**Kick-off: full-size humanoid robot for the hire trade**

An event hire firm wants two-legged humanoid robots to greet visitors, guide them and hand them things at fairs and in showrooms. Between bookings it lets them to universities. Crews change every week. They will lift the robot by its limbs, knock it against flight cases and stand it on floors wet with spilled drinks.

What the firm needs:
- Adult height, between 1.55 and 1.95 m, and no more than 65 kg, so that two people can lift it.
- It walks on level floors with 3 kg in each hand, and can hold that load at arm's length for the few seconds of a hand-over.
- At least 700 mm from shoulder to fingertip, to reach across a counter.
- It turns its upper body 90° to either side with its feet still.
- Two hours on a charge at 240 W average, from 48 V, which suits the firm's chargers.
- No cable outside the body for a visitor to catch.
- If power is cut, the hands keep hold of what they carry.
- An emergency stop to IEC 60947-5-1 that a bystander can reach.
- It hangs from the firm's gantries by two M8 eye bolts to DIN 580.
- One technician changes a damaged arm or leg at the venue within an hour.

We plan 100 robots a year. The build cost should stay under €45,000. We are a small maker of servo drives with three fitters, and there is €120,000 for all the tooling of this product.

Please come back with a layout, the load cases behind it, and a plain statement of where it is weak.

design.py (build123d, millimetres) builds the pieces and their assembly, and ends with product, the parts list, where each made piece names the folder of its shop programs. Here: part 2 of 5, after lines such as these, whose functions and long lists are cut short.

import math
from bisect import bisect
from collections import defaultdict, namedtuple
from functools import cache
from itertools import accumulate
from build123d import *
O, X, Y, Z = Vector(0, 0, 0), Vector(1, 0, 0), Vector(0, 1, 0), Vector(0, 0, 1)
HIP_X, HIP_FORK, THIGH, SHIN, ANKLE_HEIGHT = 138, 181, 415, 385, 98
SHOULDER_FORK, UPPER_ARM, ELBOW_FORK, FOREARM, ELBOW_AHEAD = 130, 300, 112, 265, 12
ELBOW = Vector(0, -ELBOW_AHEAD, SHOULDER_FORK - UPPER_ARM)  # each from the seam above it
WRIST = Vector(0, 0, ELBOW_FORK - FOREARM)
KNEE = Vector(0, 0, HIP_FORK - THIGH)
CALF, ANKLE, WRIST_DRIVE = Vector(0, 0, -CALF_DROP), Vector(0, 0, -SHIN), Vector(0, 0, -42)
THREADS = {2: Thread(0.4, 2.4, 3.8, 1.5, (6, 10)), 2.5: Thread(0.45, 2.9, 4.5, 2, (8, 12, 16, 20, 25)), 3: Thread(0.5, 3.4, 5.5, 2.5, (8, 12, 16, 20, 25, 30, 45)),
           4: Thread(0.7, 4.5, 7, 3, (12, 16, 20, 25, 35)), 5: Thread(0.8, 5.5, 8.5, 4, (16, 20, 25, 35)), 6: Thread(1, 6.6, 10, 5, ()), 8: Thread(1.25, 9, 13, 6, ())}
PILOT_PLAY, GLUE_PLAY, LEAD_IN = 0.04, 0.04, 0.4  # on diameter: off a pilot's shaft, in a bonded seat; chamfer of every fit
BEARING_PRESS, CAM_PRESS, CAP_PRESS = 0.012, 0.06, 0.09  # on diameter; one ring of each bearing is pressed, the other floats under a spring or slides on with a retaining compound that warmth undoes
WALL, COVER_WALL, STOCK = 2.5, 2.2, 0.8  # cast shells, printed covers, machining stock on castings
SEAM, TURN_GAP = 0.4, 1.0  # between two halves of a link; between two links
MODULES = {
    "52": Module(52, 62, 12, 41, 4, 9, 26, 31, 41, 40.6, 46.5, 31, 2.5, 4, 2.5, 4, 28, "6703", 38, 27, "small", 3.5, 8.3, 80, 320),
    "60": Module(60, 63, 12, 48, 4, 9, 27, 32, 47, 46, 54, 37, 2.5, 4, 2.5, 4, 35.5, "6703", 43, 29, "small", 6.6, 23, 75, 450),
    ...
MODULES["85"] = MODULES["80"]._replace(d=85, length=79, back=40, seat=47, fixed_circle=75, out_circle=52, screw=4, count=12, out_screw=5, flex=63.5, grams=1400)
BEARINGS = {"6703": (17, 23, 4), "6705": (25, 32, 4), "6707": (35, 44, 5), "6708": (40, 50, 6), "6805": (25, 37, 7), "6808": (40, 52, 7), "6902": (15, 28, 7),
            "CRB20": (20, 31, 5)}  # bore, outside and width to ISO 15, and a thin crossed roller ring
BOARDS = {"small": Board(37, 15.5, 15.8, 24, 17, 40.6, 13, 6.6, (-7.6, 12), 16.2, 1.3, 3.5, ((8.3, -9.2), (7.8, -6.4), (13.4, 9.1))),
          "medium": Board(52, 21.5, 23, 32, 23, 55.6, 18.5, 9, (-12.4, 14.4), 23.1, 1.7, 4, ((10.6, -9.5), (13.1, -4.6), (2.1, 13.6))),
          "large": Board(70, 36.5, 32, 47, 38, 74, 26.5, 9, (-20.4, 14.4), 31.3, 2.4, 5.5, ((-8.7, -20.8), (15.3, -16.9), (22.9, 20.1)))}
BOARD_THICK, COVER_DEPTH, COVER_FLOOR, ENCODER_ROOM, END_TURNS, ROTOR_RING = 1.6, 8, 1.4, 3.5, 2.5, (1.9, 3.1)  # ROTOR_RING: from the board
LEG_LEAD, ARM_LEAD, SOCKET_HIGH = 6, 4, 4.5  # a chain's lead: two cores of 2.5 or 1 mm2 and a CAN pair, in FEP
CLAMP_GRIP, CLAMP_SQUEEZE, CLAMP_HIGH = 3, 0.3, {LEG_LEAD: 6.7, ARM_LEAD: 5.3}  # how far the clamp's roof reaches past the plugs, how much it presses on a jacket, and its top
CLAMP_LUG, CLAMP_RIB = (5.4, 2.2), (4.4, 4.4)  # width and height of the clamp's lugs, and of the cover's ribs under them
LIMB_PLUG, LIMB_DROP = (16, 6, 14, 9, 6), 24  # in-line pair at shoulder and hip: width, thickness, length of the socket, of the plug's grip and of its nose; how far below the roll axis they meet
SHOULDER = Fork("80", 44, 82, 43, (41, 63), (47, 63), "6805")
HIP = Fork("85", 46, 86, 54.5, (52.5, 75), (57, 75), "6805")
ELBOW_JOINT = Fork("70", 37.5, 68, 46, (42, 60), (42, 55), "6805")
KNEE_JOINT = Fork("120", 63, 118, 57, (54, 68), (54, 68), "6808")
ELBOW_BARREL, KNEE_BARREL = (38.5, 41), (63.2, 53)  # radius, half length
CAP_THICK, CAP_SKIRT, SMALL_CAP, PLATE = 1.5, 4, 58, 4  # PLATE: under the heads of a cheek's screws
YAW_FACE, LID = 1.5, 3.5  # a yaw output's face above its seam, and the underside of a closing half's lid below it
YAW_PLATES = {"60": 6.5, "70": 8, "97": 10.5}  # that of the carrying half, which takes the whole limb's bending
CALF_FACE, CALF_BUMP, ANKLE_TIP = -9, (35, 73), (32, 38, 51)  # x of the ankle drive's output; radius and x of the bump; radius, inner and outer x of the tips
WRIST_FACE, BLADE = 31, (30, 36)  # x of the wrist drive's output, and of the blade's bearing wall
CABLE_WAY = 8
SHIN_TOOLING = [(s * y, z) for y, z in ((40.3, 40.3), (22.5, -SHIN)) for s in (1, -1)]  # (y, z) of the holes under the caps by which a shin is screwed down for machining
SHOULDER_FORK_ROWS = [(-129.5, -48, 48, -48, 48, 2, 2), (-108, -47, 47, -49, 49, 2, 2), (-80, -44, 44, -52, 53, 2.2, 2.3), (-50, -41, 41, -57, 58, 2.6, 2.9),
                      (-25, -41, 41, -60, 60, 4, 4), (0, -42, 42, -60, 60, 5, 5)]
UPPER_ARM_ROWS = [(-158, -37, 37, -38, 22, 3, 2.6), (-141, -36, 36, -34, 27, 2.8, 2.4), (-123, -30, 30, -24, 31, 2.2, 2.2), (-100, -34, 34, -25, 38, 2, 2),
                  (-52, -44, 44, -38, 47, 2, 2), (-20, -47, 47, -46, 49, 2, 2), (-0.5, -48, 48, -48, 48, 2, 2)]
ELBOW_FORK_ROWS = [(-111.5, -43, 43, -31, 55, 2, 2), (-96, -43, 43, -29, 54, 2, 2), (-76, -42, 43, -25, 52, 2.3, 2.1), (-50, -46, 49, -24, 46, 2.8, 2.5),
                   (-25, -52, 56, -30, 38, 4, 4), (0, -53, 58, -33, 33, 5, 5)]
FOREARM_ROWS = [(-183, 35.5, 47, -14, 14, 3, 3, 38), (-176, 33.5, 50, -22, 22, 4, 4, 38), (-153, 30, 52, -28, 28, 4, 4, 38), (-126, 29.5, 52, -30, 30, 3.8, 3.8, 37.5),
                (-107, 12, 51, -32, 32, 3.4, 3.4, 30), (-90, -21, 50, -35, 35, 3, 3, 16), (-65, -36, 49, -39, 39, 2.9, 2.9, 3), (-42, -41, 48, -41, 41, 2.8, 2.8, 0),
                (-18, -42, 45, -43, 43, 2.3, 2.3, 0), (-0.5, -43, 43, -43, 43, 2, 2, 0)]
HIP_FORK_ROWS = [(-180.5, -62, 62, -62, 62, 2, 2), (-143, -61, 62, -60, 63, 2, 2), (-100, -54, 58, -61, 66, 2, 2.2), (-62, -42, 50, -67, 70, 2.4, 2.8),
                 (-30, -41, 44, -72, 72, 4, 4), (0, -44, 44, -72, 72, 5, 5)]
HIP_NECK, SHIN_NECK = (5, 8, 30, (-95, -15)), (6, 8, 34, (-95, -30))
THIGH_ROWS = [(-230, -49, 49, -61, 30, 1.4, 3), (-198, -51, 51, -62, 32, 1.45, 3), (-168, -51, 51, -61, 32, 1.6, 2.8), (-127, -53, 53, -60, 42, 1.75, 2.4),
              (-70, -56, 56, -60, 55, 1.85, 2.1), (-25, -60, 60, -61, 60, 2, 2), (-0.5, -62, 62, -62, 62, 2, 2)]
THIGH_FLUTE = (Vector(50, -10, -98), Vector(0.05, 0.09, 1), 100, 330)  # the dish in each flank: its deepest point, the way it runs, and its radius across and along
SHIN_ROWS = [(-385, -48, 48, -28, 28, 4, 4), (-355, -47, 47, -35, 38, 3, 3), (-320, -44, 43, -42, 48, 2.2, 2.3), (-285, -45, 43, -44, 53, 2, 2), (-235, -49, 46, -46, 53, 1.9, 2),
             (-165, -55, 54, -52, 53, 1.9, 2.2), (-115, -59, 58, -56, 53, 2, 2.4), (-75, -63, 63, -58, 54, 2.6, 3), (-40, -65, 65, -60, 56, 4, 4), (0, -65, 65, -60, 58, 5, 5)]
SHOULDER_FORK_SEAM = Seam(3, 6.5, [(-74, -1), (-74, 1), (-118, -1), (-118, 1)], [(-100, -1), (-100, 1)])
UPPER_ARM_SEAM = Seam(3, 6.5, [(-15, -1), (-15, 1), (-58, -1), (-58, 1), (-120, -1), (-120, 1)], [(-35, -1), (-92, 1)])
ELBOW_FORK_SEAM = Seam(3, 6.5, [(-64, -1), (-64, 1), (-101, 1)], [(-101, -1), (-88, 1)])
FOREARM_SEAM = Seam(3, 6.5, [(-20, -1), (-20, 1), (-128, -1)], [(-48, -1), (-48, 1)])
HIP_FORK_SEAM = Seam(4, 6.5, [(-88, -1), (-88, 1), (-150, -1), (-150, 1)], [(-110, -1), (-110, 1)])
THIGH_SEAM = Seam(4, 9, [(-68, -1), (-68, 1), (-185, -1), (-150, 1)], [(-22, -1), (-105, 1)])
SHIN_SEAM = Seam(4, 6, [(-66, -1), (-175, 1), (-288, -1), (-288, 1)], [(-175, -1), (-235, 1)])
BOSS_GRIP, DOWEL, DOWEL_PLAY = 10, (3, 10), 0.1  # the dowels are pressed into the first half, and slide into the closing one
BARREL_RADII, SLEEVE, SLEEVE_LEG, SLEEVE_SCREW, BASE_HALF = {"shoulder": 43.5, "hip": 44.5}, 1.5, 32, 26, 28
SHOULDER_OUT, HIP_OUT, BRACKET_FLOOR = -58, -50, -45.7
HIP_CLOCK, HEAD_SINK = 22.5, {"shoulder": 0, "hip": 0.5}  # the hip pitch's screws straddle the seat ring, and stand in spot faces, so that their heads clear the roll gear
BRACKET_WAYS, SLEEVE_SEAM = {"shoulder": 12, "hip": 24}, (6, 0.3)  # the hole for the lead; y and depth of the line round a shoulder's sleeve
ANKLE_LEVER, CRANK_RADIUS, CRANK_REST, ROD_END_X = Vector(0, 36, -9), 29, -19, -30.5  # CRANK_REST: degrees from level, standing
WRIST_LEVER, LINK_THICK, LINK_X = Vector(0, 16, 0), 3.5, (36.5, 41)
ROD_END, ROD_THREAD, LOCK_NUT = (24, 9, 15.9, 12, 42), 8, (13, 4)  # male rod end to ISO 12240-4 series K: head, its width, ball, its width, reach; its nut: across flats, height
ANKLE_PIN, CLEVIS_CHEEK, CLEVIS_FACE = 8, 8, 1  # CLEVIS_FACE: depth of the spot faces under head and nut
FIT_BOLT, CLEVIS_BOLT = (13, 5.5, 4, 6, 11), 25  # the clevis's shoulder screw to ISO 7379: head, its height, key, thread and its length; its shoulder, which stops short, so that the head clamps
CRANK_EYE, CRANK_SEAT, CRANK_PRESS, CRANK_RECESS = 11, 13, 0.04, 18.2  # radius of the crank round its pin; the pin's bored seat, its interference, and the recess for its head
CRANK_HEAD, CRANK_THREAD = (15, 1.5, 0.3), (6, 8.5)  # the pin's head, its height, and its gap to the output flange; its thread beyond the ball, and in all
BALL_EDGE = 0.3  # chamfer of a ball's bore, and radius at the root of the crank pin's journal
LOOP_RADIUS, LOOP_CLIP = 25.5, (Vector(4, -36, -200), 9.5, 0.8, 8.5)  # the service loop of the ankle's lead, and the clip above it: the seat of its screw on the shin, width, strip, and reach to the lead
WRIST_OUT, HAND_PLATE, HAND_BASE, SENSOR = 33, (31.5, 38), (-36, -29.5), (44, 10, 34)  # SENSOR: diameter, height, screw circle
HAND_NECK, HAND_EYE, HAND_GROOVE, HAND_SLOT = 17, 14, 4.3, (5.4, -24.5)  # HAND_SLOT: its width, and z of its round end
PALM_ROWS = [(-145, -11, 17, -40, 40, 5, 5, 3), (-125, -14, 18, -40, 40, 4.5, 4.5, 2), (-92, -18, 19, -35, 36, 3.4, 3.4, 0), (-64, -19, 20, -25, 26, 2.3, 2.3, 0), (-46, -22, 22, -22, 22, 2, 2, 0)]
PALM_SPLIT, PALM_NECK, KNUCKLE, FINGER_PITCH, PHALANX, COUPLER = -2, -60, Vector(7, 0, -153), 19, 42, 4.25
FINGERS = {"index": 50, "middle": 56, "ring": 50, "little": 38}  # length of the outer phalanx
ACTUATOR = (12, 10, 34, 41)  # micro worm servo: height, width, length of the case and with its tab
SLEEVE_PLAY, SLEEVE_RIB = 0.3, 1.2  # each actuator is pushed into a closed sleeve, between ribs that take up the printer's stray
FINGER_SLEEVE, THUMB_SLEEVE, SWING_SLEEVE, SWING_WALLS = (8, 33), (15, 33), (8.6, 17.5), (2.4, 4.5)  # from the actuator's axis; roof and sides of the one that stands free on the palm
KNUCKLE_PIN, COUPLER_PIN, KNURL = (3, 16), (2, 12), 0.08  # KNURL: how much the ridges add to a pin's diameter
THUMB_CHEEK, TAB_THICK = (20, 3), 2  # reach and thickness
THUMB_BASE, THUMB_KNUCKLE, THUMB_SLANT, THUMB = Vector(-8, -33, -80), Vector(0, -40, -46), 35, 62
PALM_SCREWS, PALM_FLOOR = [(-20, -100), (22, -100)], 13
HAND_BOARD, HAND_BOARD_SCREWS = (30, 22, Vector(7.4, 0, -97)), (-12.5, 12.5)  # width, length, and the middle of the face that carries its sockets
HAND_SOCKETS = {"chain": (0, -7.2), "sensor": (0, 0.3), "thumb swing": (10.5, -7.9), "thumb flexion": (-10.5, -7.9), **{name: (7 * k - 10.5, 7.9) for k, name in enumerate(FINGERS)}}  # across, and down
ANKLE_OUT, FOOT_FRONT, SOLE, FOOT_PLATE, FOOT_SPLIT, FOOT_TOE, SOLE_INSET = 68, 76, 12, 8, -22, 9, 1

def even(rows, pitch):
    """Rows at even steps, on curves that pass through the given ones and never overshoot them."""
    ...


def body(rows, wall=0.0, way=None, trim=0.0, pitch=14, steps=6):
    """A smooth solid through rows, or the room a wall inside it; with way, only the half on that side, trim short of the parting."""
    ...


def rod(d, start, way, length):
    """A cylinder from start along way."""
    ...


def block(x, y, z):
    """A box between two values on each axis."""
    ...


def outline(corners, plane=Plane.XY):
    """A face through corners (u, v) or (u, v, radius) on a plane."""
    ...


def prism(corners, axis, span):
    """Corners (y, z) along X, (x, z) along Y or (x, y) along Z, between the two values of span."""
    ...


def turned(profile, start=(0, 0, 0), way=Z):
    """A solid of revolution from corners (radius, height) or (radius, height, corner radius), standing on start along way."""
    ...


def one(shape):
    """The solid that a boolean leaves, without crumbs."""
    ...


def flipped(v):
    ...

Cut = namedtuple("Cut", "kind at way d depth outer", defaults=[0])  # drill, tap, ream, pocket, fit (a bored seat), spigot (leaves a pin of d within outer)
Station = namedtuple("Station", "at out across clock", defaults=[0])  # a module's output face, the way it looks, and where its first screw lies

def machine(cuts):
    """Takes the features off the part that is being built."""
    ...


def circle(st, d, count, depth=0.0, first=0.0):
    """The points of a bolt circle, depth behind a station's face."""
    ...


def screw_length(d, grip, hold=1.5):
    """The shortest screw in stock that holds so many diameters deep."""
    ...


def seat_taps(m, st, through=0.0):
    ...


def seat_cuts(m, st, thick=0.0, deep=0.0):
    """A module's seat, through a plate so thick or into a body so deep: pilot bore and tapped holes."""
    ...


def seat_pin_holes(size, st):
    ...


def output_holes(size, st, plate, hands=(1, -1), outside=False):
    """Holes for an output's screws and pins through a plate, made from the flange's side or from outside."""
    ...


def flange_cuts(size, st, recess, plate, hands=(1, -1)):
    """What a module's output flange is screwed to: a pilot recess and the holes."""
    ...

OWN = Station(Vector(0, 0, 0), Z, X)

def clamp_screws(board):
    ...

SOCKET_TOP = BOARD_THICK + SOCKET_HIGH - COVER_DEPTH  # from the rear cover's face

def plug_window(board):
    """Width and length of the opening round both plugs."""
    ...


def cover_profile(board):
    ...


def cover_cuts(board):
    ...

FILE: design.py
@cache
def make_rear_cover(board):
    """Its floor lies at z = 0; two ears clamp the driver board to the housing, and two lower ribs take the lead clamp's screws."""
    b, (wide, deep) = BOARDS[board], CLAMP_RIB
    with BuildPart() as cover:
        add(turned(cover_profile(board)))
        for level, ribs in ((deep, []), (COVER_FLOOR, clamp_screws(board))):
            with BuildSketch(Plane.XY.offset(-level)) as room:
                Circle(b.d / 2 + 0.4)
                with Locations((0, b.screws + 3), (0, -b.screws - 3)):
                    SlotOverall(12, 6, rotation=90, mode=Mode.SUBTRACT)
                for at in ribs:
                    with Locations(at + at.normalized() * 10):
                        SlotCenterToCenter(20, wide, rotation=math.degrees(math.atan2(at.Y, at.X)), mode=Mode.SUBTRACT)
                fillet([v for v in room.vertices() if abs(math.hypot(v.X, v.Y) - b.d / 2 - 0.4) < 0.01 and abs(v.Y) > 1], 1.7)
            extrude(amount=-COVER_DEPTH, mode=Mode.SUBTRACT)
        with BuildSketch():
            with Locations((-b.plug, 0)):
                RectangleRounded(*plug_window(board), 1.7)
        extrude(amount=-COVER_FLOOR, mode=Mode.SUBTRACT)
        machine(cover_cuts(board))
    return cover.part


@cache
def make_driver_board(board):
    b = BOARDS[board]
    with BuildPart() as bare:
        with BuildSketch():
            Circle(b.d / 2)
            Circle(b.hole / 2, mode=Mode.SUBTRACT)
            with Locations((0, b.screws), (0, -b.screws)):
                Circle(1.1, mode=Mode.SUBTRACT)
            with Locations((b.phases + 3, 0)):
                SlotCenterToCenter(6, b.way, mode=Mode.SUBTRACT)
        extrude(amount=BOARD_THICK)
    return bare.part


# ======== Limb shells: pairs of thin investment castings, parted on the link's widest line
# skin: the outer half; hollow: what the die's core takes out of it; pockets: what its cavity does; proud: what reaches past the parting
Half = namedtuple("Half", "way rows skin hollow pockets proud cuts")

SHOULDER_ROLL, HIP_ROLL = Station(-Y * SHOULDER.face, -Y, X), Station(-Y * HIP.face, -Y, X)
ARM_YAW = Station(Vector(0, 0, YAW_FACE - SHOULDER_FORK), -Z, Y)
HIP_YAW = Station(Vector(0, 0, YAW_FACE - HIP_FORK), -Z, Y)
FOREARM_TURN = Station(Vector(0, ELBOW_AHEAD, YAW_FACE - ELBOW_FORK), -Z, -X)
YAW_OUT = Station(Z * YAW_FACE, -Z, X)
ELBOW_OUT, KNEE_OUT = Station(X * ELBOW_JOINT.face, X, Y), Station(X * KNEE_JOINT.face, X, Y, 22.5)
ELBOW_SEAT, KNEE_SEAT = ELBOW_OUT._replace(at=ELBOW + ELBOW_OUT.at), KNEE_OUT._replace(at=KNEE + KNEE_OUT.at)
CALF_SEAT, WRIST_SEAT = Station(CALF + X * CALF_FACE, -X, Y), Station(WRIST_DRIVE + X * WRIST_FACE, X, Y, 45)


def rim_points(rows, seam, way):
    """Each boss's middle on the parting, and the way from there to the rim."""
    fine = even([(*r, 0)[:8] for r in rows], 1)
    for z, end in seam.screws + seam.dowels:
        _, x0, x1, y0, y1, _, _, mid = min(fine, key=lambda r: abs(r[0] - z))
        if way.X:
            yield Vector(round(mid, 1) if mid > 1 else 0, round(y1 if end > 0 else y0) - end * seam.inset, z), Y * end
        else:
            yield Vector(round(x1 if end > 0 else x0) - end * seam.inset, 0, z), X * end


def rib(at, toward, way, wide, long, span):
    """A boss along way that is tied to the wall beside it."""
    plane = Plane(origin=at + way * span[0], x_dir=toward, z_dir=way)
    r = wide / 2
    edges = [Edge.make_three_point_arc((0, r), (-r, 0), (0, -r)), *Wire.make_polygon([(0, -r), (long, -r), (long, r), (0, r)], close=False).edges()]
    return Solid.extrude(plane * Face(Wire(edges)), way * (span[1] - span[0]))


def seam_features(rows, seam, way, heads, closing):
    """Bosses, pads, head pockets and holes of the cross screws and dowels, on the half that lies toward way."""
    bosses, pads, pockets, cuts, t = [], [], [], [], THREADS[seam.screw]
    for k, (at, toward) in enumerate(rim_points(rows, seam, way)):
        screwed = k < len(seam.screws)
        pad = t.head + 1 if screwed else DOWEL[0] + 3.5
        bosses.append(rib(at, toward, way, t.head + 4 if screwed and heads else pad + 1, 12, (-4, 70)))
        pads.append(rod(pad, at - way * STOCK, way, STOCK + 2))
        cuts.append(Cut("pocket", at - way * STOCK, way, pad + 1, STOCK))
        if not screwed:
            cuts.append(Cut("pocket" if closing else "ream", at, way, DOWEL[0] + DOWEL_PLAY * closing, DOWEL[1] / 2 + 0.5))
        elif heads:
            pockets.append(rib(at, toward, way, t.head + 0.8, 12, (BOSS_GRIP, 70)))
            cuts.append(Cut("drill", at, way, t.clear, BOSS_GRIP + 0.5))
        else:
            cuts.append(Cut("tap", at, way, seam.screw, screw_length(seam.screw, BOSS_GRIP) - BOSS_GRIP + 1.5 * t.pitch + 0.2))
    return bosses, pads, pockets, cuts


def puck(radius, at, way, high, edge):
    """A round cheek or bump from the parting outward, with a chamfered rim."""
    return turned([(0, SEAM / 2), (radius, SEAM / 2), (radius, high - edge), (radius - 0.7 * edge, high), (0, high)], at, way)


def cap_cuts(cap, at, way, aside=1):
    """The bore that a cap is pressed into, and a notch below and to one side of it to lever the cap out by"""
    return [Cut("fit", at, -way, cap, CAP_SKIRT), Cut("pocket", at + ((Y if way.X else -X) * aside - Z).normalized() * (cap / 2 + 1), -way, 6, CAP_SKIRT + 0.5)]


def cap_seat(cap, at, way, face, floor):
    """The cast pocket under a cap, and its cuts."""
    return rod(cap - 3, at + way * floor, way, face - floor + 1), cap_cuts(cap, at + way * face, way)


def cheek(fork, st, way, hub):
    """One cheek of a fork: outer shape, solid core, hollows, pockets and cuts. st is the module's output on the driven cheek; hub is where the idler lies on the other."""
    m, o = MODULES[fork.module], Vector(0, 0, 0)
    inner, outer = fork.drive if st else fork.idle
    shape, core = puck(fork.radius, o, way, outer, 3), rod(2 * fork.radius - 3, way * (inner - 6), way, 40)
    if st:
        pocket, seat = cap_seat(fork.cap, o, way, outer, fork.face + PLATE)
        slot = rib(o, -Z, way, CABLE_WAY, fork.radius - 0.5, (inner - 8, min(fork.face + PLATE + (LIMB_PLUG[1] + 0.5 if way.Y else 3), outer - 5.5)))
        return shape, core, [slot, rod(m.bore + 2, way * (inner - 8), way, fork.face + PLATE + 9 - inner)], [pocket], [], [*flange_cuts(fork.module, st, fork.face - inner, PLATE), *seat]
    bore, outside, width = BEARINGS[fork.idler]
    root = max(inner, hub + 2)
    pocket, seat = cap_seat(fork.cap, o, way, outer, inner + 4)
    hollows = [rod(outside + 10, way * (inner - 8), way, root - inner + 8)] if root > inner else []
    pocket = one(pocket.cut(rod(outside + 15, way * inner, way, root - inner + 3))) if hollows else pocket
    stub = turned([(bore / 2 - 2.5, hub - width), (bore / 2 + STOCK, hub - width), (bore / 2 + STOCK, hub - STOCK), (bore / 2 + 1.6, hub - STOCK), (bore / 2 + 1.6, root + 1), (bore / 2 - 2.5, root + 1)], o, way)
    return shape, core, [*hollows, rod(bore - 4.6, way * (inner - 8), way, root - inner + 13)], [pocket], [stub], [Cut("spigot", way * (hub - width), way, bore - GLUE_PLAY, width, bore + 12), *seat]


def yaw_seat(m, st, way):
    """The web across a fork that carries its yaw module: the web itself, the full ring, and its cuts."""
    thick, face = 2.5 * m.screw + 2, st.at + Z * m.seat
    web = block((-90, 90), (-90, 90), (face.Z - STOCK, face.Z + thick))
    return web, rod(m.d + 0.4, face - Z * STOCK, Z, thick + STOCK), [Cut("pocket", face - Z * STOCK, Z, m.d + 0.8, STOCK), *seat_cuts(m, st, thick)]


def yaw_flange(size, carrier):
    """The top of a link that hangs on a yaw output: its lid, the round flange if it carries, and its cuts."""
    m, plate = MODULES[size], YAW_PLATES[size]
    lid = block((-90, 90), (-90, 90), (-plate if carrier else -LID, 9))
    if not carrier:
        return lid, rod(m.flange + 7, -Z * 8, Z, 12), []
    return lid, rod(m.flange + 6, -Z * plate, Z, plate + YAW_FACE + 2), [*flange_cuts(size, YAW_OUT, 2, YAW_FACE + plate), Cut("pocket", YAW_OUT.at, -Z, m.bore + 4, YAW_FACE + plate + 0.5)]


def seat_ribs(m, st, reach, far):
    """Ribs that carry a module whose axis lies along the pull: the ribs, their pads and their cuts."""
    face, way = st.at - st.out * m.seat, -st.out
    spokes = [(p - face).normalized() for p in circle(st, m.fixed_circle, m.count, m.seat)]
    wide, start = 2 * m.screw + 1, m.pilot / 2 - STOCK
    piece = lambda u, w, to, span: Solid.make_box(to - start, w, span[1] - span[0], Plane(origin=face + u * start - way.cross(u) * (w / 2) + way * span[0], x_dir=u, z_dir=way))
    ribs = [piece(u, wide, reach, (1, far)) for u in spokes]
    pads = [piece(u, wide - 0.4, m.d / 2 - 0.1, (-STOCK, 14)).translate(-u * 0.1) for u in spokes]
    return ribs, pads, [Cut("pocket", face - way * STOCK, way, m.d + 0.4, STOCK), *seat_cuts(m, st, deep=far - 1)]


def half_shell(rows, way, seam, heads, shapes=(), solid=(), hollows=(), pockets=(), proud=(), cuts=(), pitch=14, closing=None):
    """One half of a link: shapes are added outside, solid stays inside the room."""
    bosses, pads, sunk, holes = seam_features(rows, seam, way, heads, heads if closing is None else closing)
    skin = body(rows, way=way, trim=SEAM / 2, pitch=pitch)
    ends = [(rows[0][0] - 1, *rows[0][1:]), *rows[1:-1], (rows[-1][0] + 1, *rows[-1][1:])]
    room = body(ends, WALL, way, -2, pitch)
    for keep in (*solid, *bosses):
        room = Compound(room.cut(keep).solids())
    return Half(way, rows, one(skin.fuse(*shapes)) if shapes else skin, [*room.solids(), *hollows], [*pockets, *sunk], [*proud, *pads], [*holes, *cuts])


def u_notch(a, b, bottom, radius, axis):
    return prism([(a, 80), (a, bottom, radius), (b, bottom, radius), (b, 80)], axis, (-90, 90))


def neck_flanks(rows, way, neck, pitch=14):
    """The thicker wall under a cheek, to either side of its channel."""
    wall, channel, start, span = neck
    room, deep = body(rows, wall, way, -2, pitch), [(way.X + way.Y) * v for v in (start, 90)]
    return [one((block(deep, wide, span) if way.X else block(wide, deep, span)).cut(room)) for wide in ((channel, 90), (-channel, -90))]


def fork_half(rows, seam, fork, st, way, hub, notches, yaw, yaw_station, carrier, heads, flanks=()):
    shape, core, hollows, pockets, proud, cuts = cheek(fork, st, way, hub)
    web, ring, seat = yaw_seat(MODULES[yaw], yaw_station, way)
    if carrier:
        return half_shell(rows, way, seam, heads, [shape], [core, web, *flanks], [*notches, *hollows], pockets, [*proud, ring], [*cuts, *seat])
    return half_shell(rows, way, seam, heads, [shape], [core, *flanks], [*notches, *hollows], pockets, proud, cuts)

@cache
def shoulder_fork(front):
    notch = u_notch(-SHOULDER.drive[0], SHOULDER.idle[0], -58, 20, X)
    return fork_half(SHOULDER_FORK_ROWS, SHOULDER_FORK_SEAM, SHOULDER, SHOULDER_ROLL if front else None, -Y if front else Y, SHOULDER.idle[0] - 2, [notch], "70", ARM_YAW, front, not front)


@cache
def hip_fork(front):
    face = outline([(-HIP.drive[0], 80), (-HIP.drive[0], -88, 22), (HIP.idle[0], -88, 22), (HIP.idle[0], 80)], Plane.YZ.offset(-80))
    notches = [Solid.extrude(face, Vector(160, 0, 47)), rod(2 * HIP.radius + 1, -Y * (HIP.drive[0] - 0.2), Y, HIP.drive[0] + HIP.idle[0] - 0.4)]  # deeper inside, where the hip's flange passes
    way = -Y if front else Y
    return fork_half(HIP_FORK_ROWS, HIP_FORK_SEAM, HIP, HIP_ROLL if front else None, way, HIP.idle[0] - 2, notches, "97", HIP_YAW, front, not front, neck_flanks(HIP_FORK_ROWS, way, HIP_NECK))


@cache
def elbow_fork(outer):
    side = prism([(-90, 80), (-90, -60), (0, -60), (34, -26), (90, -26), (90, 80)], X, (-90, 90))  # open in front for the upper arm, closed behind
    notch = one(u_notch(-ELBOW_JOINT.idle[0], ELBOW_JOINT.drive[0], -54, 24, Y) & side)
    return fork_half(ELBOW_FORK_ROWS, ELBOW_FORK_SEAM, ELBOW_JOINT, ELBOW_OUT if outer else None, X if outer else -X, ELBOW_BARREL[1] - 1, [notch], "60", FOREARM_TURN, outer, not outer)


def flute(way, wall=0.0):
    """A spindle that leaves a long dish in the thigh's flank toward way, or the wall behind it."""
    at, along, across, radius = THIGH_FLUTE
    at, along, half = *(v if way.X > 0 else flipped(v) for v in (at, along)), 70
    rim = across + wall - radius + math.sqrt(radius ** 2 - half ** 2)
    profile = [Edge.make_three_point_arc((rim, 0, -half), (across + wall, 0, 0), (rim, 0, half)), *Wire.make_polygon([(rim, 0, half), (0, 0, half), (0, 0, -half), (rim, 0, -half)], close=False).edges()]
    out = along.cross(way).cross(along).normalized()
    return Plane(origin=at + out * across, x_dir=-out, z_dir=along) * Rot(0, 0, -25) * Solid.revolve(Face(Wire(profile)), 50, Axis.Z)


def barrel_half(rows, seam, yaw, fork, st, centre, barrel, hub, outer, fluted=False):
    """Upper arm or thigh: the inner half hangs on the yaw output and carries the elbow or knee module and the idler, the outer one closes round them."""
    m, (radius, half), way = MODULES[fork.module], barrel, X if outer else -X
    lid, flange, cuts = yaw_flange(yaw, not outer)
    shape, hoop = puck(radius, centre, way, half, 0.8), rod(2 * radius - 1, centre - way * 5, way, half + 10)
    solid, dishes = ([lid, hoop, flute(way, WALL)], [flute(way)]) if fluted else ([lid, hoop], [])
    if outer:
        return half_shell(rows, way, seam, False, [shape], solid, [flange, rod(2 * (radius - WALL), centre - way * 5, way, half + 10)], dishes, closing=True)
    _, outside, width = BEARINGS[fork.idler]
    deep = max(width, hub - half + WALL)
    floor = centre + way * (hub - deep)
    ribs, pads, seat = seat_ribs(m, st, radius, half - WALL + st.at.X - m.seat)
    room = rod(2 * (radius - WALL), centre - way * 5, way, half - WALL + 5).cut(*ribs, rod(outside + 7, floor, way, 20))
    slot = block((5, 6 - half), (centre.Y - CABLE_WAY / 2, centre.Y + CABLE_WAY / 2), (centre.Z + radius - 6, centre.Z + radius + 4))
    shapes = [shape, *([rod(outside + 7, centre + way * (half - 1), way, hub + 2 - half)] if hub > half else [])]
    hollows = [one(room), slot, rod(outside - 3, centre, way, hub + 5)]
    return half_shell(rows, way, seam, True, shapes, solid, hollows, dishes, [flange, *pads], [*cuts, *seat, Cut("fit", floor, way, outside - BEARING_PRESS, deep)], closing=False)


@cache
def upper_arm(outer):
    return barrel_half(UPPER_ARM_ROWS, UPPER_ARM_SEAM, "70", ELBOW_JOINT, ELBOW_SEAT, ELBOW, ELBOW_BARREL, ELBOW_BARREL[1] - 1, outer)


@cache
def thigh(outer):
    return barrel_half(THIGH_ROWS, THIGH_SEAM, "97", KNEE_JOINT, KNEE_SEAT, KNEE, KNEE_BARREL, KNEE_BARREL[1] + 5, outer, True)


@cache
def forearm(outer):
    m, way = MODULES["52"], X if outer else -X
    lid, flange, cuts = yaw_flange("60", not outer)
    tip = block((-90, 90), (-90, 90), (FOREARM_ROWS[0][0] - 5, FOREARM_ROWS[0][0] + 4))
    if outer:
        return half_shell(FOREARM_ROWS, way, FOREARM_SEAM, True, [], [lid, tip], [flange], pitch=10)
    _, outside, width = BEARINGS["CRB20"]
    ribs, pads, seat = seat_ribs(m, WRIST_SEAT, m.d / 2, 45)
    boss = rod(outside + 5, WRIST + X * BLADE[0], X, BLADE[1] - BLADE[0])
    cuts += [*seat[:1], seat[1]._replace(depth=34), *seat[2:], Cut("fit", WRIST + X * BLADE[1], -X, outside + GLUE_PLAY, width), Cut("pocket", WRIST + X * BLADE[1], -X, outside - 4, width + 3)]
    half = half_shell(FOREARM_ROWS, way, FOREARM_SEAM, False, [], [lid, tip, *ribs], [], [], [flange, boss, *pads], cuts, pitch=10)
    return half._replace(cuts=[c._replace(depth=10) if c.kind == "tap" and c.at.X > BLADE[0] else c for c in half.cuts])  # the blade is tapped through


@cache
def shin(outer):
    way, (radius, inner, face) = X if outer else -X, ANKLE_TIP
    shape, core, hollows, pockets, proud, cuts = cheek(KNEE_JOINT, KNEE_OUT if outer else None, way, KNEE_BARREL[1] + 5)
    gap = KNEE_JOINT.drive[0]
    knee = one(rod(2 * KNEE_BARREL[0] + 2, -X * gap, X, 2 * gap).fuse(prism([(-80, 80), (-80, -45), (0, -45), (30, -73), (57, -108), (90, -108), (90, 80)], X, (-gap, gap))))
    ankle = prism([(-inner, -SHIN - 60), (-inner, 64 - SHIN, 18), (inner, 64 - SHIN, 18), (inner, -SHIN - 60)], Y, (-90, 90))
    _, outside, width = BEARINGS["6902"]
    pocket, seat = cap_seat(SMALL_CAP, ANKLE, way, face, face - CAP_SKIRT - 0.5)
    shapes, solid = [shape, puck(radius, ANKLE, way, face, 2.5)], [core, rod(2 * radius - 3, ANKLE + way * (inner - 6), way, 40)]
    pockets, cuts = [*pockets, pocket], [*cuts, *seat, Cut("fit", ANKLE + way * inner, way, outside + GLUE_PLAY, width)]
    hollows = [knee, ankle, *hollows, rod(outside - 4, ANKLE, way, face - CAP_SKIRT + 0.5)]
    pockets += [rod(3.4, Vector(way.X * 30, y, z), way, 50) for y, z in SHIN_TOOLING]
    if outer:
        m, (radius, face) = MODULES["80"], CALF_BUMP
        ribs, pads, seat = seat_ribs(m, CALF_SEAT, m.d / 2 + 0.5, 45)
        shapes.append(turned([(0, SEAM / 2), (radius + 7, SEAM / 2), (radius + 7, face - 26), (radius, face - 5), (radius - 4, face), (0, face)], CALF, way))
        hollows.append(rod(m.pilot - 2 * STOCK - 0.4, CALF + X * 38, X, face - CAP_SKIRT - 39))
        pockets.append(rod(SMALL_CAP - 3, CALF + X * (face - CAP_SKIRT - 2), X, 8))
        clip = LOOP_CLIP[0]
        solid, proud = [*solid, *neck_flanks(SHIN_ROWS, way, SHIN_NECK, 18), *ribs, rib(clip, -Y, X, 8, 14, (1, 50))], [*proud, *pads, rod(7, clip - X * STOCK, X, STOCK + 2)]
        cuts = [*cuts, seat[0], seat[1]._replace(depth=26), *seat[2:], *cap_cuts(SMALL_CAP, CALF + X * face, X), Cut("pocket", clip - X * STOCK, X, 8, STOCK), Cut("tap", clip, X, 3, 8)]
    return half_shell(SHIN_ROWS, way, SHIN_SEAM, not outer, shapes, solid, hollows, pockets, proud, cuts, pitch=18)


@cache
def casting(form, which):
    """A shell as it leaves the foundry."""
    shell = form(which)
    with BuildPart() as cast:
        add(shell.skin)
        for hollow in (*shell.hollow, *shell.pockets):
            add(hollow, mode=Mode.SUBTRACT, clean=False)
        for boss in shell.proud:
            add(boss, clean=False)
    return one(cast.part)


@cache
def make_shell(form, which, side=1):
    with BuildPart() as shell:
        if side < 0:
            add(mirror(make_shell(form, which), about=Plane.YZ, mode=Mode.PRIVATE), clean=False)
        else:
            add(casting(form, which), clean=False)
            machine(form(which).cuts)
    return shell.part


# ======== Barrels, linkages and brackets, cut from bar and plate
def rounded_inside(faces, radius, axis, span):
    """Faces joined to one outline, with a cutter's radius in its inside corners, as a prism along an axis."""
    face = faces[0].fuse(*faces[1:]).faces()[0] if faces[1:] else faces[0]
    probes = [Vector(0.3 * math.cos(k * math.pi / 12 + 0.05), 0.3 * math.sin(k * math.pi / 12 + 0.05)) for k in range(24)]
    corners = [v for v in face.vertices() if sum(face.is_inside(Vector(v) + p) for p in probes) > 13]
    face = face.fillet_2d(radius, corners) if corners else face
    return Solid.extrude(Pos(axis * span[0]) * ((Plane.YZ if axis.X else Plane.XZ if axis.Y else Plane.XY) * face), axis * (span[1] - span[0]))


def disc(radius, u=0.0, v=0.0):
    return Face(Wire.make_circle(radius, Plane((u, v, 0), x_dir=(0.6, 0.8, 0))))


def slab(u, v, corner=0.0):
    return outline([(a, b, corner)[:3 if corner else 2] for a, b in ((u[0], v[0]), (u[1], v[0]), (u[1], v[1]), (u[0], v[1]))])


def sunk_heads(m, st, plate, deep=None):
    """Counterbores for the screws of an output flange, in a plate of that thickness."""
    return [Cut("pocket", p, -st.out, THREADS[m.out_screw].head + 1, deep or m.out_screw + 0.3) for p in circle(st, m.out_circle, m.out_count, -plate)]


BARRELS = {"shoulder": (SHOULDER, SHOULDER_ROLL, "80", Station(X * SHOULDER_OUT, X, Y)), "hip": (HIP, HIP_ROLL, "120S", Station(X * HIP_OUT, X, Y, HIP_CLOCK))}
RING = 9  # thickness of a seat ring


def barrel_cuts(joint):
    fork, roll, size, pitch = BARRELS[joint]
    m, (_, outside, width), end = MODULES[fork.module], BEARINGS[fork.idler], fork.idle[0] - 1
    seat, rim, way = m.seat - fork.face, BARREL_RADII[joint] - SLEEVE, BRACKET_WAYS[joint]
    spots = sunk_heads(MODULES[size], pitch, BRACKET_FLOOR - pitch.at.X, HEAD_SINK[joint]) if HEAD_SINK[joint] else []
    return [*flange_cuts(size, pitch, 2, BRACKET_FLOOR - pitch.at.X), *spots, *seat_cuts(m, roll, RING), *(seat_pin_holes(fork.module, roll) if joint == "hip" else []),
            Cut("fit", Y * (end - 1 - width), Y, outside - BEARING_PRESS, width), Cut("pocket", Y * (end - 1 - width), Y, outside - 3, width + 1.5),
            *([Cut("pocket", pitch.at, X, 38, 7)] if joint == "shoulder" else []), Cut("pocket", pitch.at + Y * (seat + RING + 0.5 + way / 2), X, way, BRACKET_FLOOR - pitch.at.X + 0.5),
            *(Cut("tap", Vector(-SLEEVE_SCREW, seat + RING / 2, rim * s), -Z * s, 3, 5.5) for s in (1, -1))]


@cache
def make_barrel_bracket(joint):
    """Sits on the pitch output, and carries the roll module and the idler bearing."""
    fork, _, size, pitch = BARRELS[joint]
    seat, end, rim = MODULES[fork.module].seat - fork.face, fork.idle[0] - 1, BARREL_RADII[joint] - SLEEVE
    flange, base = MODULES[size].flange / 2 + 2, (BRACKET_FLOOR - 6.3, BRACKET_FLOOR)
    lugs = [outline([(seat, -rim), (seat + RING + 1, -rim), (seat + 34, -BASE_HALF), (seat + 34, BASE_HALF), (seat + RING + 1, rim), (seat, rim)])] if flange < rim else []
    with BuildPart() as bracket:
        add(rounded_inside([disc(flange), slab((0, end), (-BASE_HALF, BASE_HALF)), *lugs], 5.5, X, base))
        if pitch.at.X - 2 < base[0]:
            add(rod(2 * flange, pitch.at - X * 2, X, base[0] - pitch.at.X + 2))
        add(prism([(base[1], -rim), (rim, -rim, rim - 0.01), (rim, rim, rim - 0.01), (base[1], rim)], Y, (seat, seat + RING)))
        add(rounded_inside([disc(rim), slab((base[1], 0), (-BASE_HALF, BASE_HALF))], 8, Y, (end - 8, end)))
        machine(barrel_cuts(joint))
    return bracket.part


def sleeve_span(joint):
    fork = BARRELS[joint][0]
    return 1 - fork.drive[0], fork.idle[0] - 1, MODULES[fork.module].seat - fork.face + RING / 2


@cache
def make_barrel_sleeve(joint):
    (front, back, screws), outside = sleeve_span(joint), BARREL_RADII[joint]
    with BuildPart() as sleeve:
        with BuildSketch(Plane.XZ.offset(-back)):
            for radius, mode in ((outside, Mode.ADD), (outside - SLEEVE, Mode.SUBTRACT)):
                with Locations((-50, 0)):
                    SlotCenterToCenter(100, 2 * radius, mode=mode)
            with Locations((-SLEEVE_LEG - 100, 0)):
                Rectangle(200, 200, mode=Mode.SUBTRACT)
        extrude(amount=back - front)
        with Locations((-SLEEVE_SCREW, screws, 0)):
            Cylinder(THREADS[3].clear / 2, 100, mode=Mode.SUBTRACT)
        if joint == "shoulder":
            with BuildSketch(Plane.XZ.offset(-SLEEVE_SEAM[0])):
                with Locations((-50, 0)):
                    SlotCenterToCenter(100, 2 * outside + 2)
                    SlotCenterToCenter(100, 2 * (outside - SLEEVE_SEAM[1]), mode=Mode.SUBTRACT)
            extrude(amount=SEAM / 2, both=True, mode=Mode.SUBTRACT)
    return sleeve.part


def cap_profile(d, boss=False):
    r, hub = (d + CAP_PRESS) / 2, [(0, 1), (4, 1), (4, 2.5), (11, 2.5), (13, 0)] if boss else [(0, 0)]
    return [*hub, (r - 0.3, 0), (r, -0.3), (r, 0.6 - CAP_SKIRT), (r - 0.3, 0.2 - CAP_SKIRT), (r - 1.3, 0.2 - CAP_SKIRT), (r - 1.3, 0.2 - CAP_THICK), (0, 0.2 - CAP_THICK)]


@cache
def make_cap(d, boss=False):
    with BuildPart() as cap:
        add(turned(cap_profile(d, boss)))
    return cap.part


# ---- Wrist
WRIST_FLEX = Station(-Y * WRIST_OUT, -Y, X)
TRUNNION, TRUNNION_BORE, LEVER_CIRCLE = Station(X * BLADE[1], X, Y, 30), 7, 13.6
CRANK_PLATE, LEVER_THICK = 5, 4.5
# The lead comes in through a liner in the trunnion, runs back beside the motor, and winds round it to its plug in a room that a cap closes
WRIST_BACK, WRIST_CAP, WRIST_ROOM, WRIST_WAY, LINER = 37, 49, 14, (23, 6), (6, 11, 8, 0.5)  # y of the barrel's rear end; y where the room starts; x and width of the way; liner: bore, flange, length, flange's thickness
WRIST_RELIEF = Vector(28.7, 0, 0)  # a slanted hole ends here, and takes the corner off between trunnion and way


def wrist_barrel_cuts():
    m, (bore, _, width), slant = MODULES["52"], BEARINGS["CRB20"], Vector(1, -1, 0).normalized()
    seat = m.seat - WRIST_OUT
    return [Cut("pocket", Vector(WRIST_WAY[0], seat, 0), Y, WRIST_WAY[1], WRIST_ROOM - seat + 0.5), *seat_cuts(m, WRIST_FLEX, WRIST_ROOM - seat)[:1], *seat_taps(m, WRIST_FLEX),
            Cut("fit", Y * WRIST_BACK, -Y, WRIST_CAP, WRIST_BACK - WRIST_ROOM), Cut("pocket", Vector(WRIST_CAP / 2 + 0.5, WRIST_BACK, 0), -Y, 3, CAP_SKIRT + 0.5),
            Cut("spigot", TRUNNION.at, -X, bore + BEARING_PRESS, width, bore + 12), Cut("pocket", TRUNNION.at, -X, TRUNNION_BORE, 14),
            Cut("drill", WRIST_RELIEF - slant * 16, slant, WRIST_WAY[1], 16), *(Cut("tap", p, -X, 2.5, 7) for p in circle(TRUNNION, LEVER_CIRCLE, 6))]


@cache
def make_wrist_barrel():
    m = MODULES["52"]
    seat, pad = m.seat - WRIST_OUT, BLADE[0] - 0.7
    with BuildPart() as barrel:
        add(rounded_inside([disc(m.d / 2), slab((0, pad - 2), (-12, 12))], 5.5, Y, (seat, WRIST_BACK)))
        add([block((m.d / 2 + 0.3, pad), (-12, seat), (-12, 12)), block((m.d / 2, pad), (seat, 12), (-12, 12))])
        add(rod(23, X * pad, X, BLADE[1] - pad))
        machine(wrist_barrel_cuts())
    return barrel.part


@cache
def make_liner():
    """The underside of its flange lies at z = 0."""
    bore, flange, long, thick = LINER
    with BuildPart() as liner:
        add(turned([(bore / 2, thick - long), (TRUNNION_BORE / 2, thick - long), (TRUNNION_BORE / 2, 0), (flange / 2, 0), (flange / 2, thick), (bore / 2, thick, 0.45)]))
    return liner.part


def wrist_lever_cuts():
    top, heads = Z * LEVER_THICK, circle(Station(Z * LEVER_THICK, Z, X, TRUNNION.clock), LEVER_CIRCLE, 6)
    return [Cut("drill", top, -Z, TRUNNION_BORE, 5), Cut("tap", top + X * WRIST_LEVER.Y, -Z, 4, 6.5), *(Cut("drill", p, -Z, 2.9, 5) for p in heads), *(Cut("pocket", p, -Z, 5, 2.7) for p in heads)]


@cache
def make_wrist_lever():
    with BuildPart() as lever:
        add(rounded_inside([disc(11.5), slab((0, WRIST_LEVER.Y + 5), (-5, 5), 4.9)], 3.5, Z, (0, LEVER_THICK)))
        machine(wrist_lever_cuts())
    return lever.part


def wrist_crank_profile():
    r, c = MODULES["52"].flange / 2, LEAD_IN
    return [(6, 0), (r, 0), (r, c - 1.5), (r + c, -1.5), (r + 1.7, -1.5), (r + 2, -1.2), (r + 2, CRANK_PLATE - 0.5), (r + 1.5, CRANK_PLATE), (6.5, CRANK_PLATE), (6, CRANK_PLATE - 0.5)]


def wrist_crank_cuts():
    m = MODULES["52"]
    return [*output_holes("52", OWN, CRANK_PLATE, outside=True), *sunk_heads(m, OWN, CRANK_PLATE), Cut("tap", Vector(WRIST_LEVER.Y, 0, CRANK_PLATE), -Z, 4, 6.5)]


@cache
def make_wrist_crank():
    with BuildPart() as crank:
        add(turned(wrist_crank_profile()))
        machine(wrist_crank_cuts())
    return crank.part


LINK_LENGTH, LINK_STEP = WRIST_DRIVE.Z - WRIST.Z, LINK_X[1] - LINK_X[0]


def wrist_link_cuts():
    return [Cut("ream", Vector(x, 0, z + LINK_THICK), -Z, 7, LINK_THICK + 0.5) for x, z in ((0, 0), (LINK_LENGTH, LINK_STEP))]


@cache
def make_wrist_link():
    """Stepped, so that its upper end lies deeper in the forearm."""
    with BuildPart() as link:
        with BuildSketch():
            with Locations((LINK_LENGTH / 2, 0)):
                SlotCenterToCenter(LINK_LENGTH, 10.5)
        extrude(amount=LINK_STEP + LINK_THICK)
        add([block((-10, 76), (-9, 9), (LINK_THICK, 20)), block((84, 130), (-9, 9), (-1, LINK_STEP))], mode=Mode.SUBTRACT)
        machine(wrist_link_cuts())
    return link.part


@cache
def make_shoulder_screw():
    with BuildPart() as screw:
        add(turned([(0, -4), (1.6, -4), (2, -3.6), (2, 0), (2.48, 0), (2.48, 4.1), (4, 4.1), (4, 5.8), (0, 5.8)]))
        with BuildSketch(Plane.XY.offset(5.8)):
            RegularPolygon(1.25, 6, major_radius=False)
        extrude(amount=-1.6, mode=Mode.SUBTRACT)
    return screw.part


SENSOR_TOP = Station(Z * HAND_BASE[0], Z, X)


def hand_bracket_cuts():
    m, top = MODULES["52"], circle(SENSOR_TOP, SENSOR[2], 4, HAND_BASE[0] - HAND_BASE[1])
    plate = HAND_PLATE[1] - WRIST_OUT
    return [*flange_cuts("52", WRIST_FLEX, WRIST_OUT - HAND_PLATE[0], plate), *sunk_heads(m, WRIST_FLEX, plate), Cut("pocket", -Y * HAND_PLATE[1], Y, HAND_EYE, plate + 0.5),
            *(Cut("drill", p, -Z, 3.4, 7) for p in top), *(Cut("pocket", p, -Z, 6.2, 3.3) for p in top)]


@cache
def hand_outline(inset=0.0):
    r, foot = SENSOR[0] / 2 + 0.5 - inset, HAND_BASE[0] + inset
    return [(inset - HAND_NECK, foot), (HAND_NECK - inset, foot), (HAND_NECK - inset, HAND_BASE[1] + 2, 3), (r, -10, 20), (r, r, r - 0.01), (-r, r, r - 0.01), (-r, -10, 20), (inset - HAND_NECK, HAND_BASE[1] + 2, 3)]


@cache
def make_hand_bracket():
    with BuildPart() as bracket:
        add(prism(hand_outline(), Y, (-HAND_PLATE[1], -HAND_PLATE[0])))
        add(rounded_inside([disc(SENSOR[0] / 2 + 0.5), slab((-HAND_NECK, HAND_NECK), (-HAND_PLATE[0], 0))], 7.5, Z, HAND_BASE))
        # The hand's lead is laid into a groove, and a slot through the corner and the base, with bends of three diameters; the edges are broken
        add(rib(O, -Z, Y, HAND_SLOT[0], 40, (-HAND_PLATE[1], HAND_GROOVE - HAND_PLATE[1])), mode=Mode.SUBTRACT)
        add(rib(Z * HAND_SLOT[1], -Z, Y, HAND_SLOT[0], 40, (-HAND_PLATE[1], 0)), mode=Mode.SUBTRACT)
        add(rod(11, Z * HAND_BASE[1], -Z, HAND_BASE[1] - HAND_BASE[0]), mode=Mode.SUBTRACT)
        machine(hand_bracket_cuts())
    return bracket.part


@cache
def make_wrist_plate():
    with BuildPart() as plate:
        add(prism(hand_outline(0.6), Z, (0, 0.8)))
        Hole(HAND_EYE / 2)
    return plate.part


@cache
def make_force_sensor():
    with BuildPart() as sensor:
        add(turned([(5, 0), (SENSOR[0] / 2, 0), (SENSOR[0] / 2, -SENSOR[1]), (5, -SENSOR[1])]))
        add([rod(3, p, -Z, 7) for p in circle(OWN, SENSOR[2], 4)], mode=Mode.SUBTRACT)
        with Locations(*circle(OWN, SENSOR[2], 4, 0, 45)):
            CounterBoreHole(1.7, 3, 6, SENSOR[1])
    return sensor.part


# ---- Fingers: the knuckle's axis is y, the finger hangs down and bends toward -x
CHEEKS = ((-7.1, -5.3), (7.1, 8.9))
COUPLER_ROOT, COUPLER_TIP = Vector(-COUPLER, 0, COUPLER), Vector(COUPLER, 0, COUPLER - PHALANX)
TAB = Vector(ACTUATOR[0] / 2 - 3, 0, (ACTUATOR[2] + ACTUATOR[3]) / 2)


@cache
def make_actuator_case(stud):
    high, wide, long, tab = ACTUATOR
    r, half = high / 2, (-wide / 2, wide / 2)
    with BuildPart() as case:
        add(prism([(-r, long), (-r, -r, r - 0.01), (r, -r, r - 0.01), (r, long), (TAB.X + TAB_THICK, long), (TAB.X + TAB_THICK, tab), (TAB.X, tab), (TAB.X, long)], Y, half))
        add([rod(6.06, -Y * wide, Y, 2 * wide), rod(2.4, TAB, X, 4)], mode=Mode.SUBTRACT)
        if stud:
            add(rod(2, COUPLER_ROOT + Y * half[1], Y, 1.8))
    return case.part


def phalanx_cuts():
    return [Cut("ream", Vector(0, CHEEKS[1][1], z), -Y, 3, 16.5) for z in (0, -PHALANX)]


@cache
def make_inner_phalanx():
    with BuildPart() as phalanx:
        with BuildSketch(Plane.XZ.offset(-CHEEKS[1][1])):
            with Locations((0, -PHALANX / 2)):
                SlotCenterToCenter(PHALANX, 13, rotation=90)
        extrude(amount=CHEEKS[1][1] - CHEEKS[0][0])
        add(prism([(-8, 8), (8, 8), (8, -9), (4.7, -9), (4.7, -27), (8, -27), (8, -PHALANX - 8), (-8, -PHALANX - 8)], Y, (CHEEKS[0][1], CHEEKS[1][0])), mode=Mode.SUBTRACT)
        machine(phalanx_cuts())
    return phalanx.part


@cache
def make_finger_link():
    long = (COUPLER_TIP - COUPLER_ROOT).length
    with BuildPart() as link:
        with BuildSketch():
            with Locations((long / 2, 0)):
                Rectangle(long, 2.8)
            with Locations((0, 0), (long, 0)):
                Circle(2.3)
                Circle(1.05, mode=Mode.SUBTRACT)
        extrude(amount=1.5)
    return link.part


def fingertip(long, start, wide, centre):
    """The shaft of an outer phalanx, waisted where a third joint would be."""
    r, mid = wide / 2, -0.45 * long
    rows = [(-long, -2.5, 0.5, -2.5, 2.5), (2 - long, -5, 3, -5, 5), (9 - long, -6.5, 5, 1 - r, r - 1), (mid - 3, -6, 6, -r, r), (-start, -6, 6, -r, r)]
    shaft = Pos(0, centre, 0) * body([(*row, 2.8, 2.8, (row[1] + row[2]) / 2) for row in rows], pitch=4, steps=4)
    return one(shaft.cut(one(block((-9, 9), (-12, 12), (mid - 0.6, mid + 0.6)).cut(prism([(-4.6, centre + 1.8 - r, 3), (4.4, centre + 1.8 - r, 3), (4.4, centre + r - 1.8, 3), (-4.6, centre + r - 1.8, 3)], Z, (-90, 0))))))

@cache
def make_outer_phalanx(long):
    half = ACTUATOR[1] / 2
    with BuildPart() as phalanx:
        add(fingertip(long, 9, 15, 0.9))
        add([rod(15, -Y * half, Y, 2 * half), block((-4, 4), (-4, 4), (-11, 0))], clean=False)
        add(rod(6, Vector(COUPLER, -half, COUPLER), Y, 2 * half), clean=False)
        add([rod(3.2, -Y * 10, Y, 20), rod(COUPLER_PIN[0], Vector(COUPLER, -10, COUPLER), Y, 20)], mode=Mode.SUBTRACT, clean=False)
    return phalanx.part


CHEEK_GAP = ACTUATOR[1] / 2 + 0.3


@cache
def make_thumb_cheek():
    """Two of them straddle an actuator, and take its torque from the knurled pin into a nylon link."""
    reach, thick = THUMB_CHEEK
    with BuildPart() as plate:
        add(prism([(-6, -reach, 0.5), (6, -reach, 0.5), (6, 6, 5.99), (-6, 6, 5.99)], Z, (0, thick)))
        Hole(KNUCKLE_PIN[0] / 2)
    return plate.part


def cheek_beds():
    return [block((-6.1, 6.1), (s * CHEEK_GAP, s * (CHEEK_GAP + THUMB_CHEEK[1] + 0.2)), (-THUMB_CHEEK[0], 7)) for s in (1, -1)]


@cache
def make_thumb():
    with BuildPart() as thumb:
        add(fingertip(THUMB, 9, 16.6, 0))
        add(cheek_beds(), mode=Mode.SUBTRACT, clean=False)
    return thumb.part


def actuator_room(sleeve):
    """A bed that is open toward -x, but closed over the sleeve's span; the tab's screw only keeps the actuator from sliding out."""
    high, wide, long, tab = ACTUATOR
    pad, top, half, rib_ = TAB.X + TAB_THICK, -high / 2 - SLEEVE_PLAY, wide / 2 + SLEEVE_PLAY, SLEEVE_RIB / 2
    bed = prism([(-20, -10), (high / 2, -10), (high / 2, long + 0.3), (pad, long + 0.3), (pad, tab + 1), (-20, tab + 1)], Y, (-half, half))
    ribs = [block((x - rib_, x + rib_), (s * wide / 2, s * wide), sleeve) for x in (-high / 3, high / 3) for s in (1, -1)]
    ribs += [block((top - 1, -high / 2), (y - rib_, y + rib_), sleeve) for y in (-wide / 4, wide / 4)]
    return one(bed.cut(block((-30, top), (-wide, wide), sleeve)).cut(*ribs))


THUMB_OUT = Vector(0, -math.sin(math.radians(THUMB_SLANT)), -math.cos(math.radians(THUMB_SLANT)))
THUMB_SEAT = Plane(origin=THUMB_KNUCKLE, z_dir=-THUMB_OUT, x_dir=THUMB_OUT.cross(X))


@cache
def make_thumb_base():
    """Swings on the palm, and holds the thumb's own actuator."""
    rows = [(9.5, -7, 9, -9, 9, 3.5, 3.5, 1), (22, -8.5, 13.5, -11.5, 11.5, 3.2, 3.2, 2), (38, -8.5, 14, -11.5, 11.5, 3.2, 3.2, 2), (52, -4, 12, -8.5, 8.5, 3, 3, 4)]
    with BuildPart() as base:
        add(THUMB_SEAT * body(rows, pitch=7, steps=4))
        add(block((-6, 6), (-THUMB_CHEEK[0], -8.5), (-CHEEK_GAP, CHEEK_GAP)), clean=False)
        add([THUMB_SEAT * actuator_room(THUMB_SLEEVE), THUMB_SEAT * rod(1.7, TAB, X, 9.5), *(Plane(O, x_dir=X, z_dir=Y) * bed for bed in cheek_beds())], mode=Mode.SUBTRACT, clean=False)
    return one(base.part)


KNUCKLES = {name: KNUCKLE + Y * (FINGER_PITCH * (k - 1.5) - 0.9) for k, name in enumerate(FINGERS)}
SWING_SEAT = Plane(origin=THUMB_BASE, x_dir=X, z_dir=Y)


def thumb_clearance():
    return one(rod(17, THUMB_BASE - Z * 9, Z, 18).fuse(block((-40, THUMB_BASE.X + 7), (-60, THUMB_BASE.Y + 7), (THUMB_BASE.Z - 24, THUMB_BASE.Z + 9))))


def swing_sleeve(grow=0.0):
    (roof, side), (high, wide) = SWING_WALLS, ACTUATOR[:2]
    top, half = -high / 2 - SLEEVE_PLAY - roof - grow, wide / 2 + SLEEVE_PLAY + side + grow
    return SWING_SEAT * prism([(high / 2, -half), (high / 2, half), (top, half, 4), (top, -half, 4)], Z, (0 if grow else SWING_SLEEVE[0], SWING_SLEEVE[1] + grow))


HAND_PLUG = HAND_BOARD[2] + Vector(SOCKET_TOP - SOCKET_HIGH, HAND_SOCKETS["chain"][0], -HAND_SOCKETS["chain"][1])  # placed as on a rear cover's face
THUMB_WAY = block((-7.5, 0), (-30, -14), (-70.5, -67))  # the thumb's cable leaves the cover here
HAND_GRIP = (-6, 2), (-73.5, -70.5)  # y and z where a rib of the palm and one of its cover squeeze the lead, on x = 0


@cache
def make_palm(side):
    """The back of the hand, with a sleeve for each actuator."""
    with BuildPart() as palm:
        if side < 0:
            add(mirror(make_palm(1), about=Plane.YZ, mode=Mode.PRIVATE), clean=False)
            return palm.part
        add(body(PALM_ROWS, pitch=10))
        top, half, low = Station(Z * PALM_ROWS[-1][0], Z, X), HAND_BOARD[0] / 2 + 0.5, HAND_BOARD[2].Z - HAND_BOARD[1] / 2 - 0.5
        add([block((-40, PALM_SPLIT), (-60, 60), (-200, PALM_NECK)), thumb_clearance(), rod(10, top.at, -Z, 24), prism([(-half, low, 2), (half, low, 2), (half, -64, 4), (-half, -64, 4)], X, (-5, PALM_FLOOR))], mode=Mode.SUBTRACT, clean=False)
        for y in HAND_BOARD_SCREWS:
            boss = HAND_BOARD[2] + Vector(BOARD_THICK, y, 0)
            add(rod(4.6, boss, X, 5), clean=False)
            add(rod(1.7, boss, X, 6), mode=Mode.SUBTRACT, clean=False)
        add(SWING_SEAT * block((TAB.X + TAB_THICK, 22), (-5, 5), (ACTUATOR[2] + 0.3, ACTUATOR[3] + 1)), clean=False)
        add([swing_sleeve(), block((ARM_LEAD / 2, PALM_FLOOR + 1), *HAND_GRIP)], clean=False)
        add(SWING_SEAT * actuator_room(SWING_SLEEVE), mode=Mode.SUBTRACT, clean=False)
        for at in KNUCKLES.values():
            add([Pos(at) * actuator_room(FINGER_SLEEVE), rod(1.7, at + TAB, X, 7)], mode=Mode.SUBTRACT, clean=False)
        add([SWING_SEAT * rod(1.7, TAB, X, 10), *(rod(1.7, (PALM_SPLIT, y, z), X, 8) for y, z in PALM_SCREWS)], mode=Mode.SUBTRACT, clean=False)
        add([rod(4, p, -Z, 9.5) for p in circle(top, SENSOR[2], 4, 0, 45)], mode=Mode.SUBTRACT, clean=False)
    return palm.part


@cache
def make_hand_board():
    with BuildPart() as bare:
        with BuildSketch():
            RectangleRounded(*HAND_BOARD[:2], 2)
            with Locations(*((x, 0) for x in HAND_BOARD_SCREWS)):
                Circle(1.2, mode=Mode.SUBTRACT)
        extrude(amount=BOARD_THICK)
    return bare.part


@cache
def make_palm_cover(side):
    with BuildPart() as cover:
        if side < 0:
            add(mirror(make_palm_cover(1), about=Plane.YZ, mode=Mode.PRIVATE), clean=False)
            return cover.part
        add(body(PALM_ROWS, pitch=10) & block((-40, PALM_SPLIT), (-60, 60), (PALM_ROWS[0][0] + 3, PALM_NECK - 0.3)))
        room = body(PALM_ROWS, 1.6, pitch=10).cut(block((-40, 40), (-60, 60), (-200, PALM_ROWS[0][0] + 5)), *(rod(7.5, (0, y, z), -X, 30) for y, z in PALM_SCREWS))
        add([one(room), thumb_clearance(), swing_sleeve(0.3), THUMB_WAY], mode=Mode.SUBTRACT, clean=False)
        add([block((-17.5, CLAMP_SQUEEZE - ARM_LEAD / 2), *HAND_GRIP), block((-17, HAND_PLUG.X - ARM_LEAD + CLAMP_SQUEEZE), (-3, 3), (HAND_PLUG.Z - 3, HAND_PLUG.Z + 1))], clean=False)  # the second holds the plug in
        add([rod(d, (PALM_SPLIT - deep, y, z), -X, 30) for y, z in PALM_SCREWS for d, deep in ((2.5, -1), (4.8, TAB_THICK))], mode=Mode.SUBTRACT, clean=False)
    return one(cover.part)


@cache
def make_tapping_screw(d, length, head):
    with BuildPart() as screw:
        add(turned([(0, -length), (0.2, -length), (d / 2, 0.8 * d - length), (d / 2, 0), (head / 2, 0), (head / 2, 0.48 * d), (head / 3, 0.83 * d), (0, 0.83 * d)]))
        add([block((-0.6 * d, 0.6 * d), (-0.12 * d, 0.12 * d), (0.3 * d, d)), block((-0.12 * d, 0.12 * d), (-0.6 * d, 0.6 * d), (0.3 * d, d))], mode=Mode.SUBTRACT)
    return screw.part


@cache
def make_button_screw(d):
    """Six long, to ISO 7380."""
    with BuildPart() as screw:
        add(turned([(0, -6), (0.38 * d, -6), (d / 2, 0.12 * d - 6), (d / 2, 0), (0.95 * d, 0), (0.95 * d, 0.083 * d), (0.865 * d, 0.22 * d), (0.385 * d, 0.55 * d), (0, 0.55 * d)]))
        with BuildSketch(Plane.XY.offset(0.55 * d)):
            RegularPolygon(THREADS[d].key / 2 - 0.25, 6, major_radius=False)
        extrude(amount=-0.36 * d, mode=Mode.SUBTRACT)
    return screw.part


@cache
def make_insert():
    with BuildPart() as insert:
        add(turned([(1.5, 0), (2, 0), (2, -4), (1.5, -4)]))
    return insert.part


# ---- Ankle
ANKLE_ROLL = Station(-Y * ANKLE_OUT, -Y, -Z)  # its plug lies above
CRANK_THICK, CRANK_OUT = 8, OWN._replace(clock=30)
BALL_SEAT, CRANK_PIN = CALF_FACE - ROD_END_X - ROD_END[3] / 2, (Y * CRANK_RADIUS).rotate(Axis.X, CRANK_REST)
CRANK_BOSS, CRANK_TIP = BALL_SEAT - 1, BALL_SEAT + ROD_END[3] + CRANK_THREAD[0]  # like the ball's seat, from the output's face
ROD_SPAN = ANKLE + ANKLE_LEVER - CALF - CRANK_PIN - X * ROD_END_X
ROD_DIAMETER, ROD_HOLD = 12, 14
ROD_LENGTH = round(ROD_SPAN.length - 2 * (ROD_END[4] - ROD_HOLD))
BARREL_BACK, BARREL_FLOOR, BARREL_SIDES = 4, -4.5, (-18, 11)  # y of the barrel's rear wall, outside and inside; z of its flats
CLEVIS = ROD_END[3] / 2 + 0.05
CLAMP_WINDOW = (10, 8.6, 5.5)  # the opening in the rear wall for the lead clamp and its lead: x, z and radius of its two round corners
DRIVER_WAY = (17, 5)  # two grooves over the bridge, in line with the lead clamp's screws: x of their outer side, z of their floor


def crank_angle(pitch):
    """How far the ankle's crank has turned from standing at that pitch of the foot."""
    pin, rod_ = ANKLE - CALF + ANKLE_LEVER.rotate(Axis.X, -pitch), math.hypot(ROD_SPAN.Y, ROD_SPAN.Z)
    return CRANK_REST - math.degrees(math.atan2(pin.Z, pin.Y) + math.acos((CRANK_RADIUS ** 2 + pin.length ** 2 - rod_ ** 2) / (2 * CRANK_RADIUS * pin.length)))


ANKLE_RATIO = min(crank_angle(a + 0.5) - crank_angle(a - 0.5) for a in range(-59, 31))  # the least over the range, about 1.3


def ankle_crank_cuts():
    floor = sum(CRANK_HEAD[1:])
    return [*flange_cuts("80", CRANK_OUT, 2, CRANK_THICK, (1,)), *sunk_heads(MODULES["80"], CRANK_OUT, CRANK_THICK), Cut("pocket", Z * CRANK_THICK, -Z, 30, CRANK_THICK + 0.5),
            Cut("pocket", Vector(CRANK_RADIUS, 0, -2), Z, CRANK_RECESS, 2 + floor), Cut("fit", Vector(CRANK_RADIUS, 0, floor), Z, CRANK_SEAT, CRANK_BOSS - floor + 0.5)]


@cache
def make_ankle_crank():
    with BuildPart() as crank:
        add(rounded_inside([disc(35), slab((0, CRANK_RADIUS + CRANK_EYE), (-CRANK_EYE, CRANK_EYE), CRANK_EYE - 0.01)], 5.5, Z, (-2, CRANK_THICK)))
        add(rod(2 * CRANK_EYE - 0.4, X * CRANK_RADIUS, Z, CRANK_BOSS))
        machine(ankle_crank_cuts())
    return crank.part


def crank_pin_profile():
    (head, high, gap), seat, r, c = CRANK_HEAD, (CRANK_SEAT + CRANK_PRESS) / 2, ANKLE_PIN / 2, 0.9
    return [(0, gap), (head / 2, gap), (head / 2, gap + high), (seat, gap + high), (seat, BALL_SEAT - c), (seat - 0.25, BALL_SEAT), (r, BALL_SEAT, BALL_EDGE), (r, CRANK_TIP - c), (r - c, CRANK_TIP), (0, CRANK_TIP)]


@cache
def make_crank_pin():
    """Pressed through the crank from behind, with retaining compound; its head is shut in by the output flange, whose face is z = 0"""
    with BuildPart() as pin:
        add(turned(crank_pin_profile()))
    return pin.part


@cache
def make_fit_bolt(shoulder):
    """The underside of its head lies at z = 0."""
    (head, high, key, thread, long), r = FIT_BOLT, ANKLE_PIN / 2 - 0.012
    with BuildPart() as bolt:
        add(turned([(0, -shoulder - long), (thread / 2 - 0.6, -shoulder - long), (thread / 2, 0.6 - shoulder - long), (thread / 2, -shoulder), (r - 0.2, -shoulder), (r, 0.2 - shoulder), (r, 0),
                    (head / 2, 0), (head / 2, high - 0.6), (head / 2 - 0.6, high), (0, high)]))
        with BuildSketch(Plane.XY.offset(high)):
            RegularPolygon(key / 2, 6, major_radius=False)
        extrude(amount=-0.6 * high, mode=Mode.SUBTRACT)
    return bolt.part
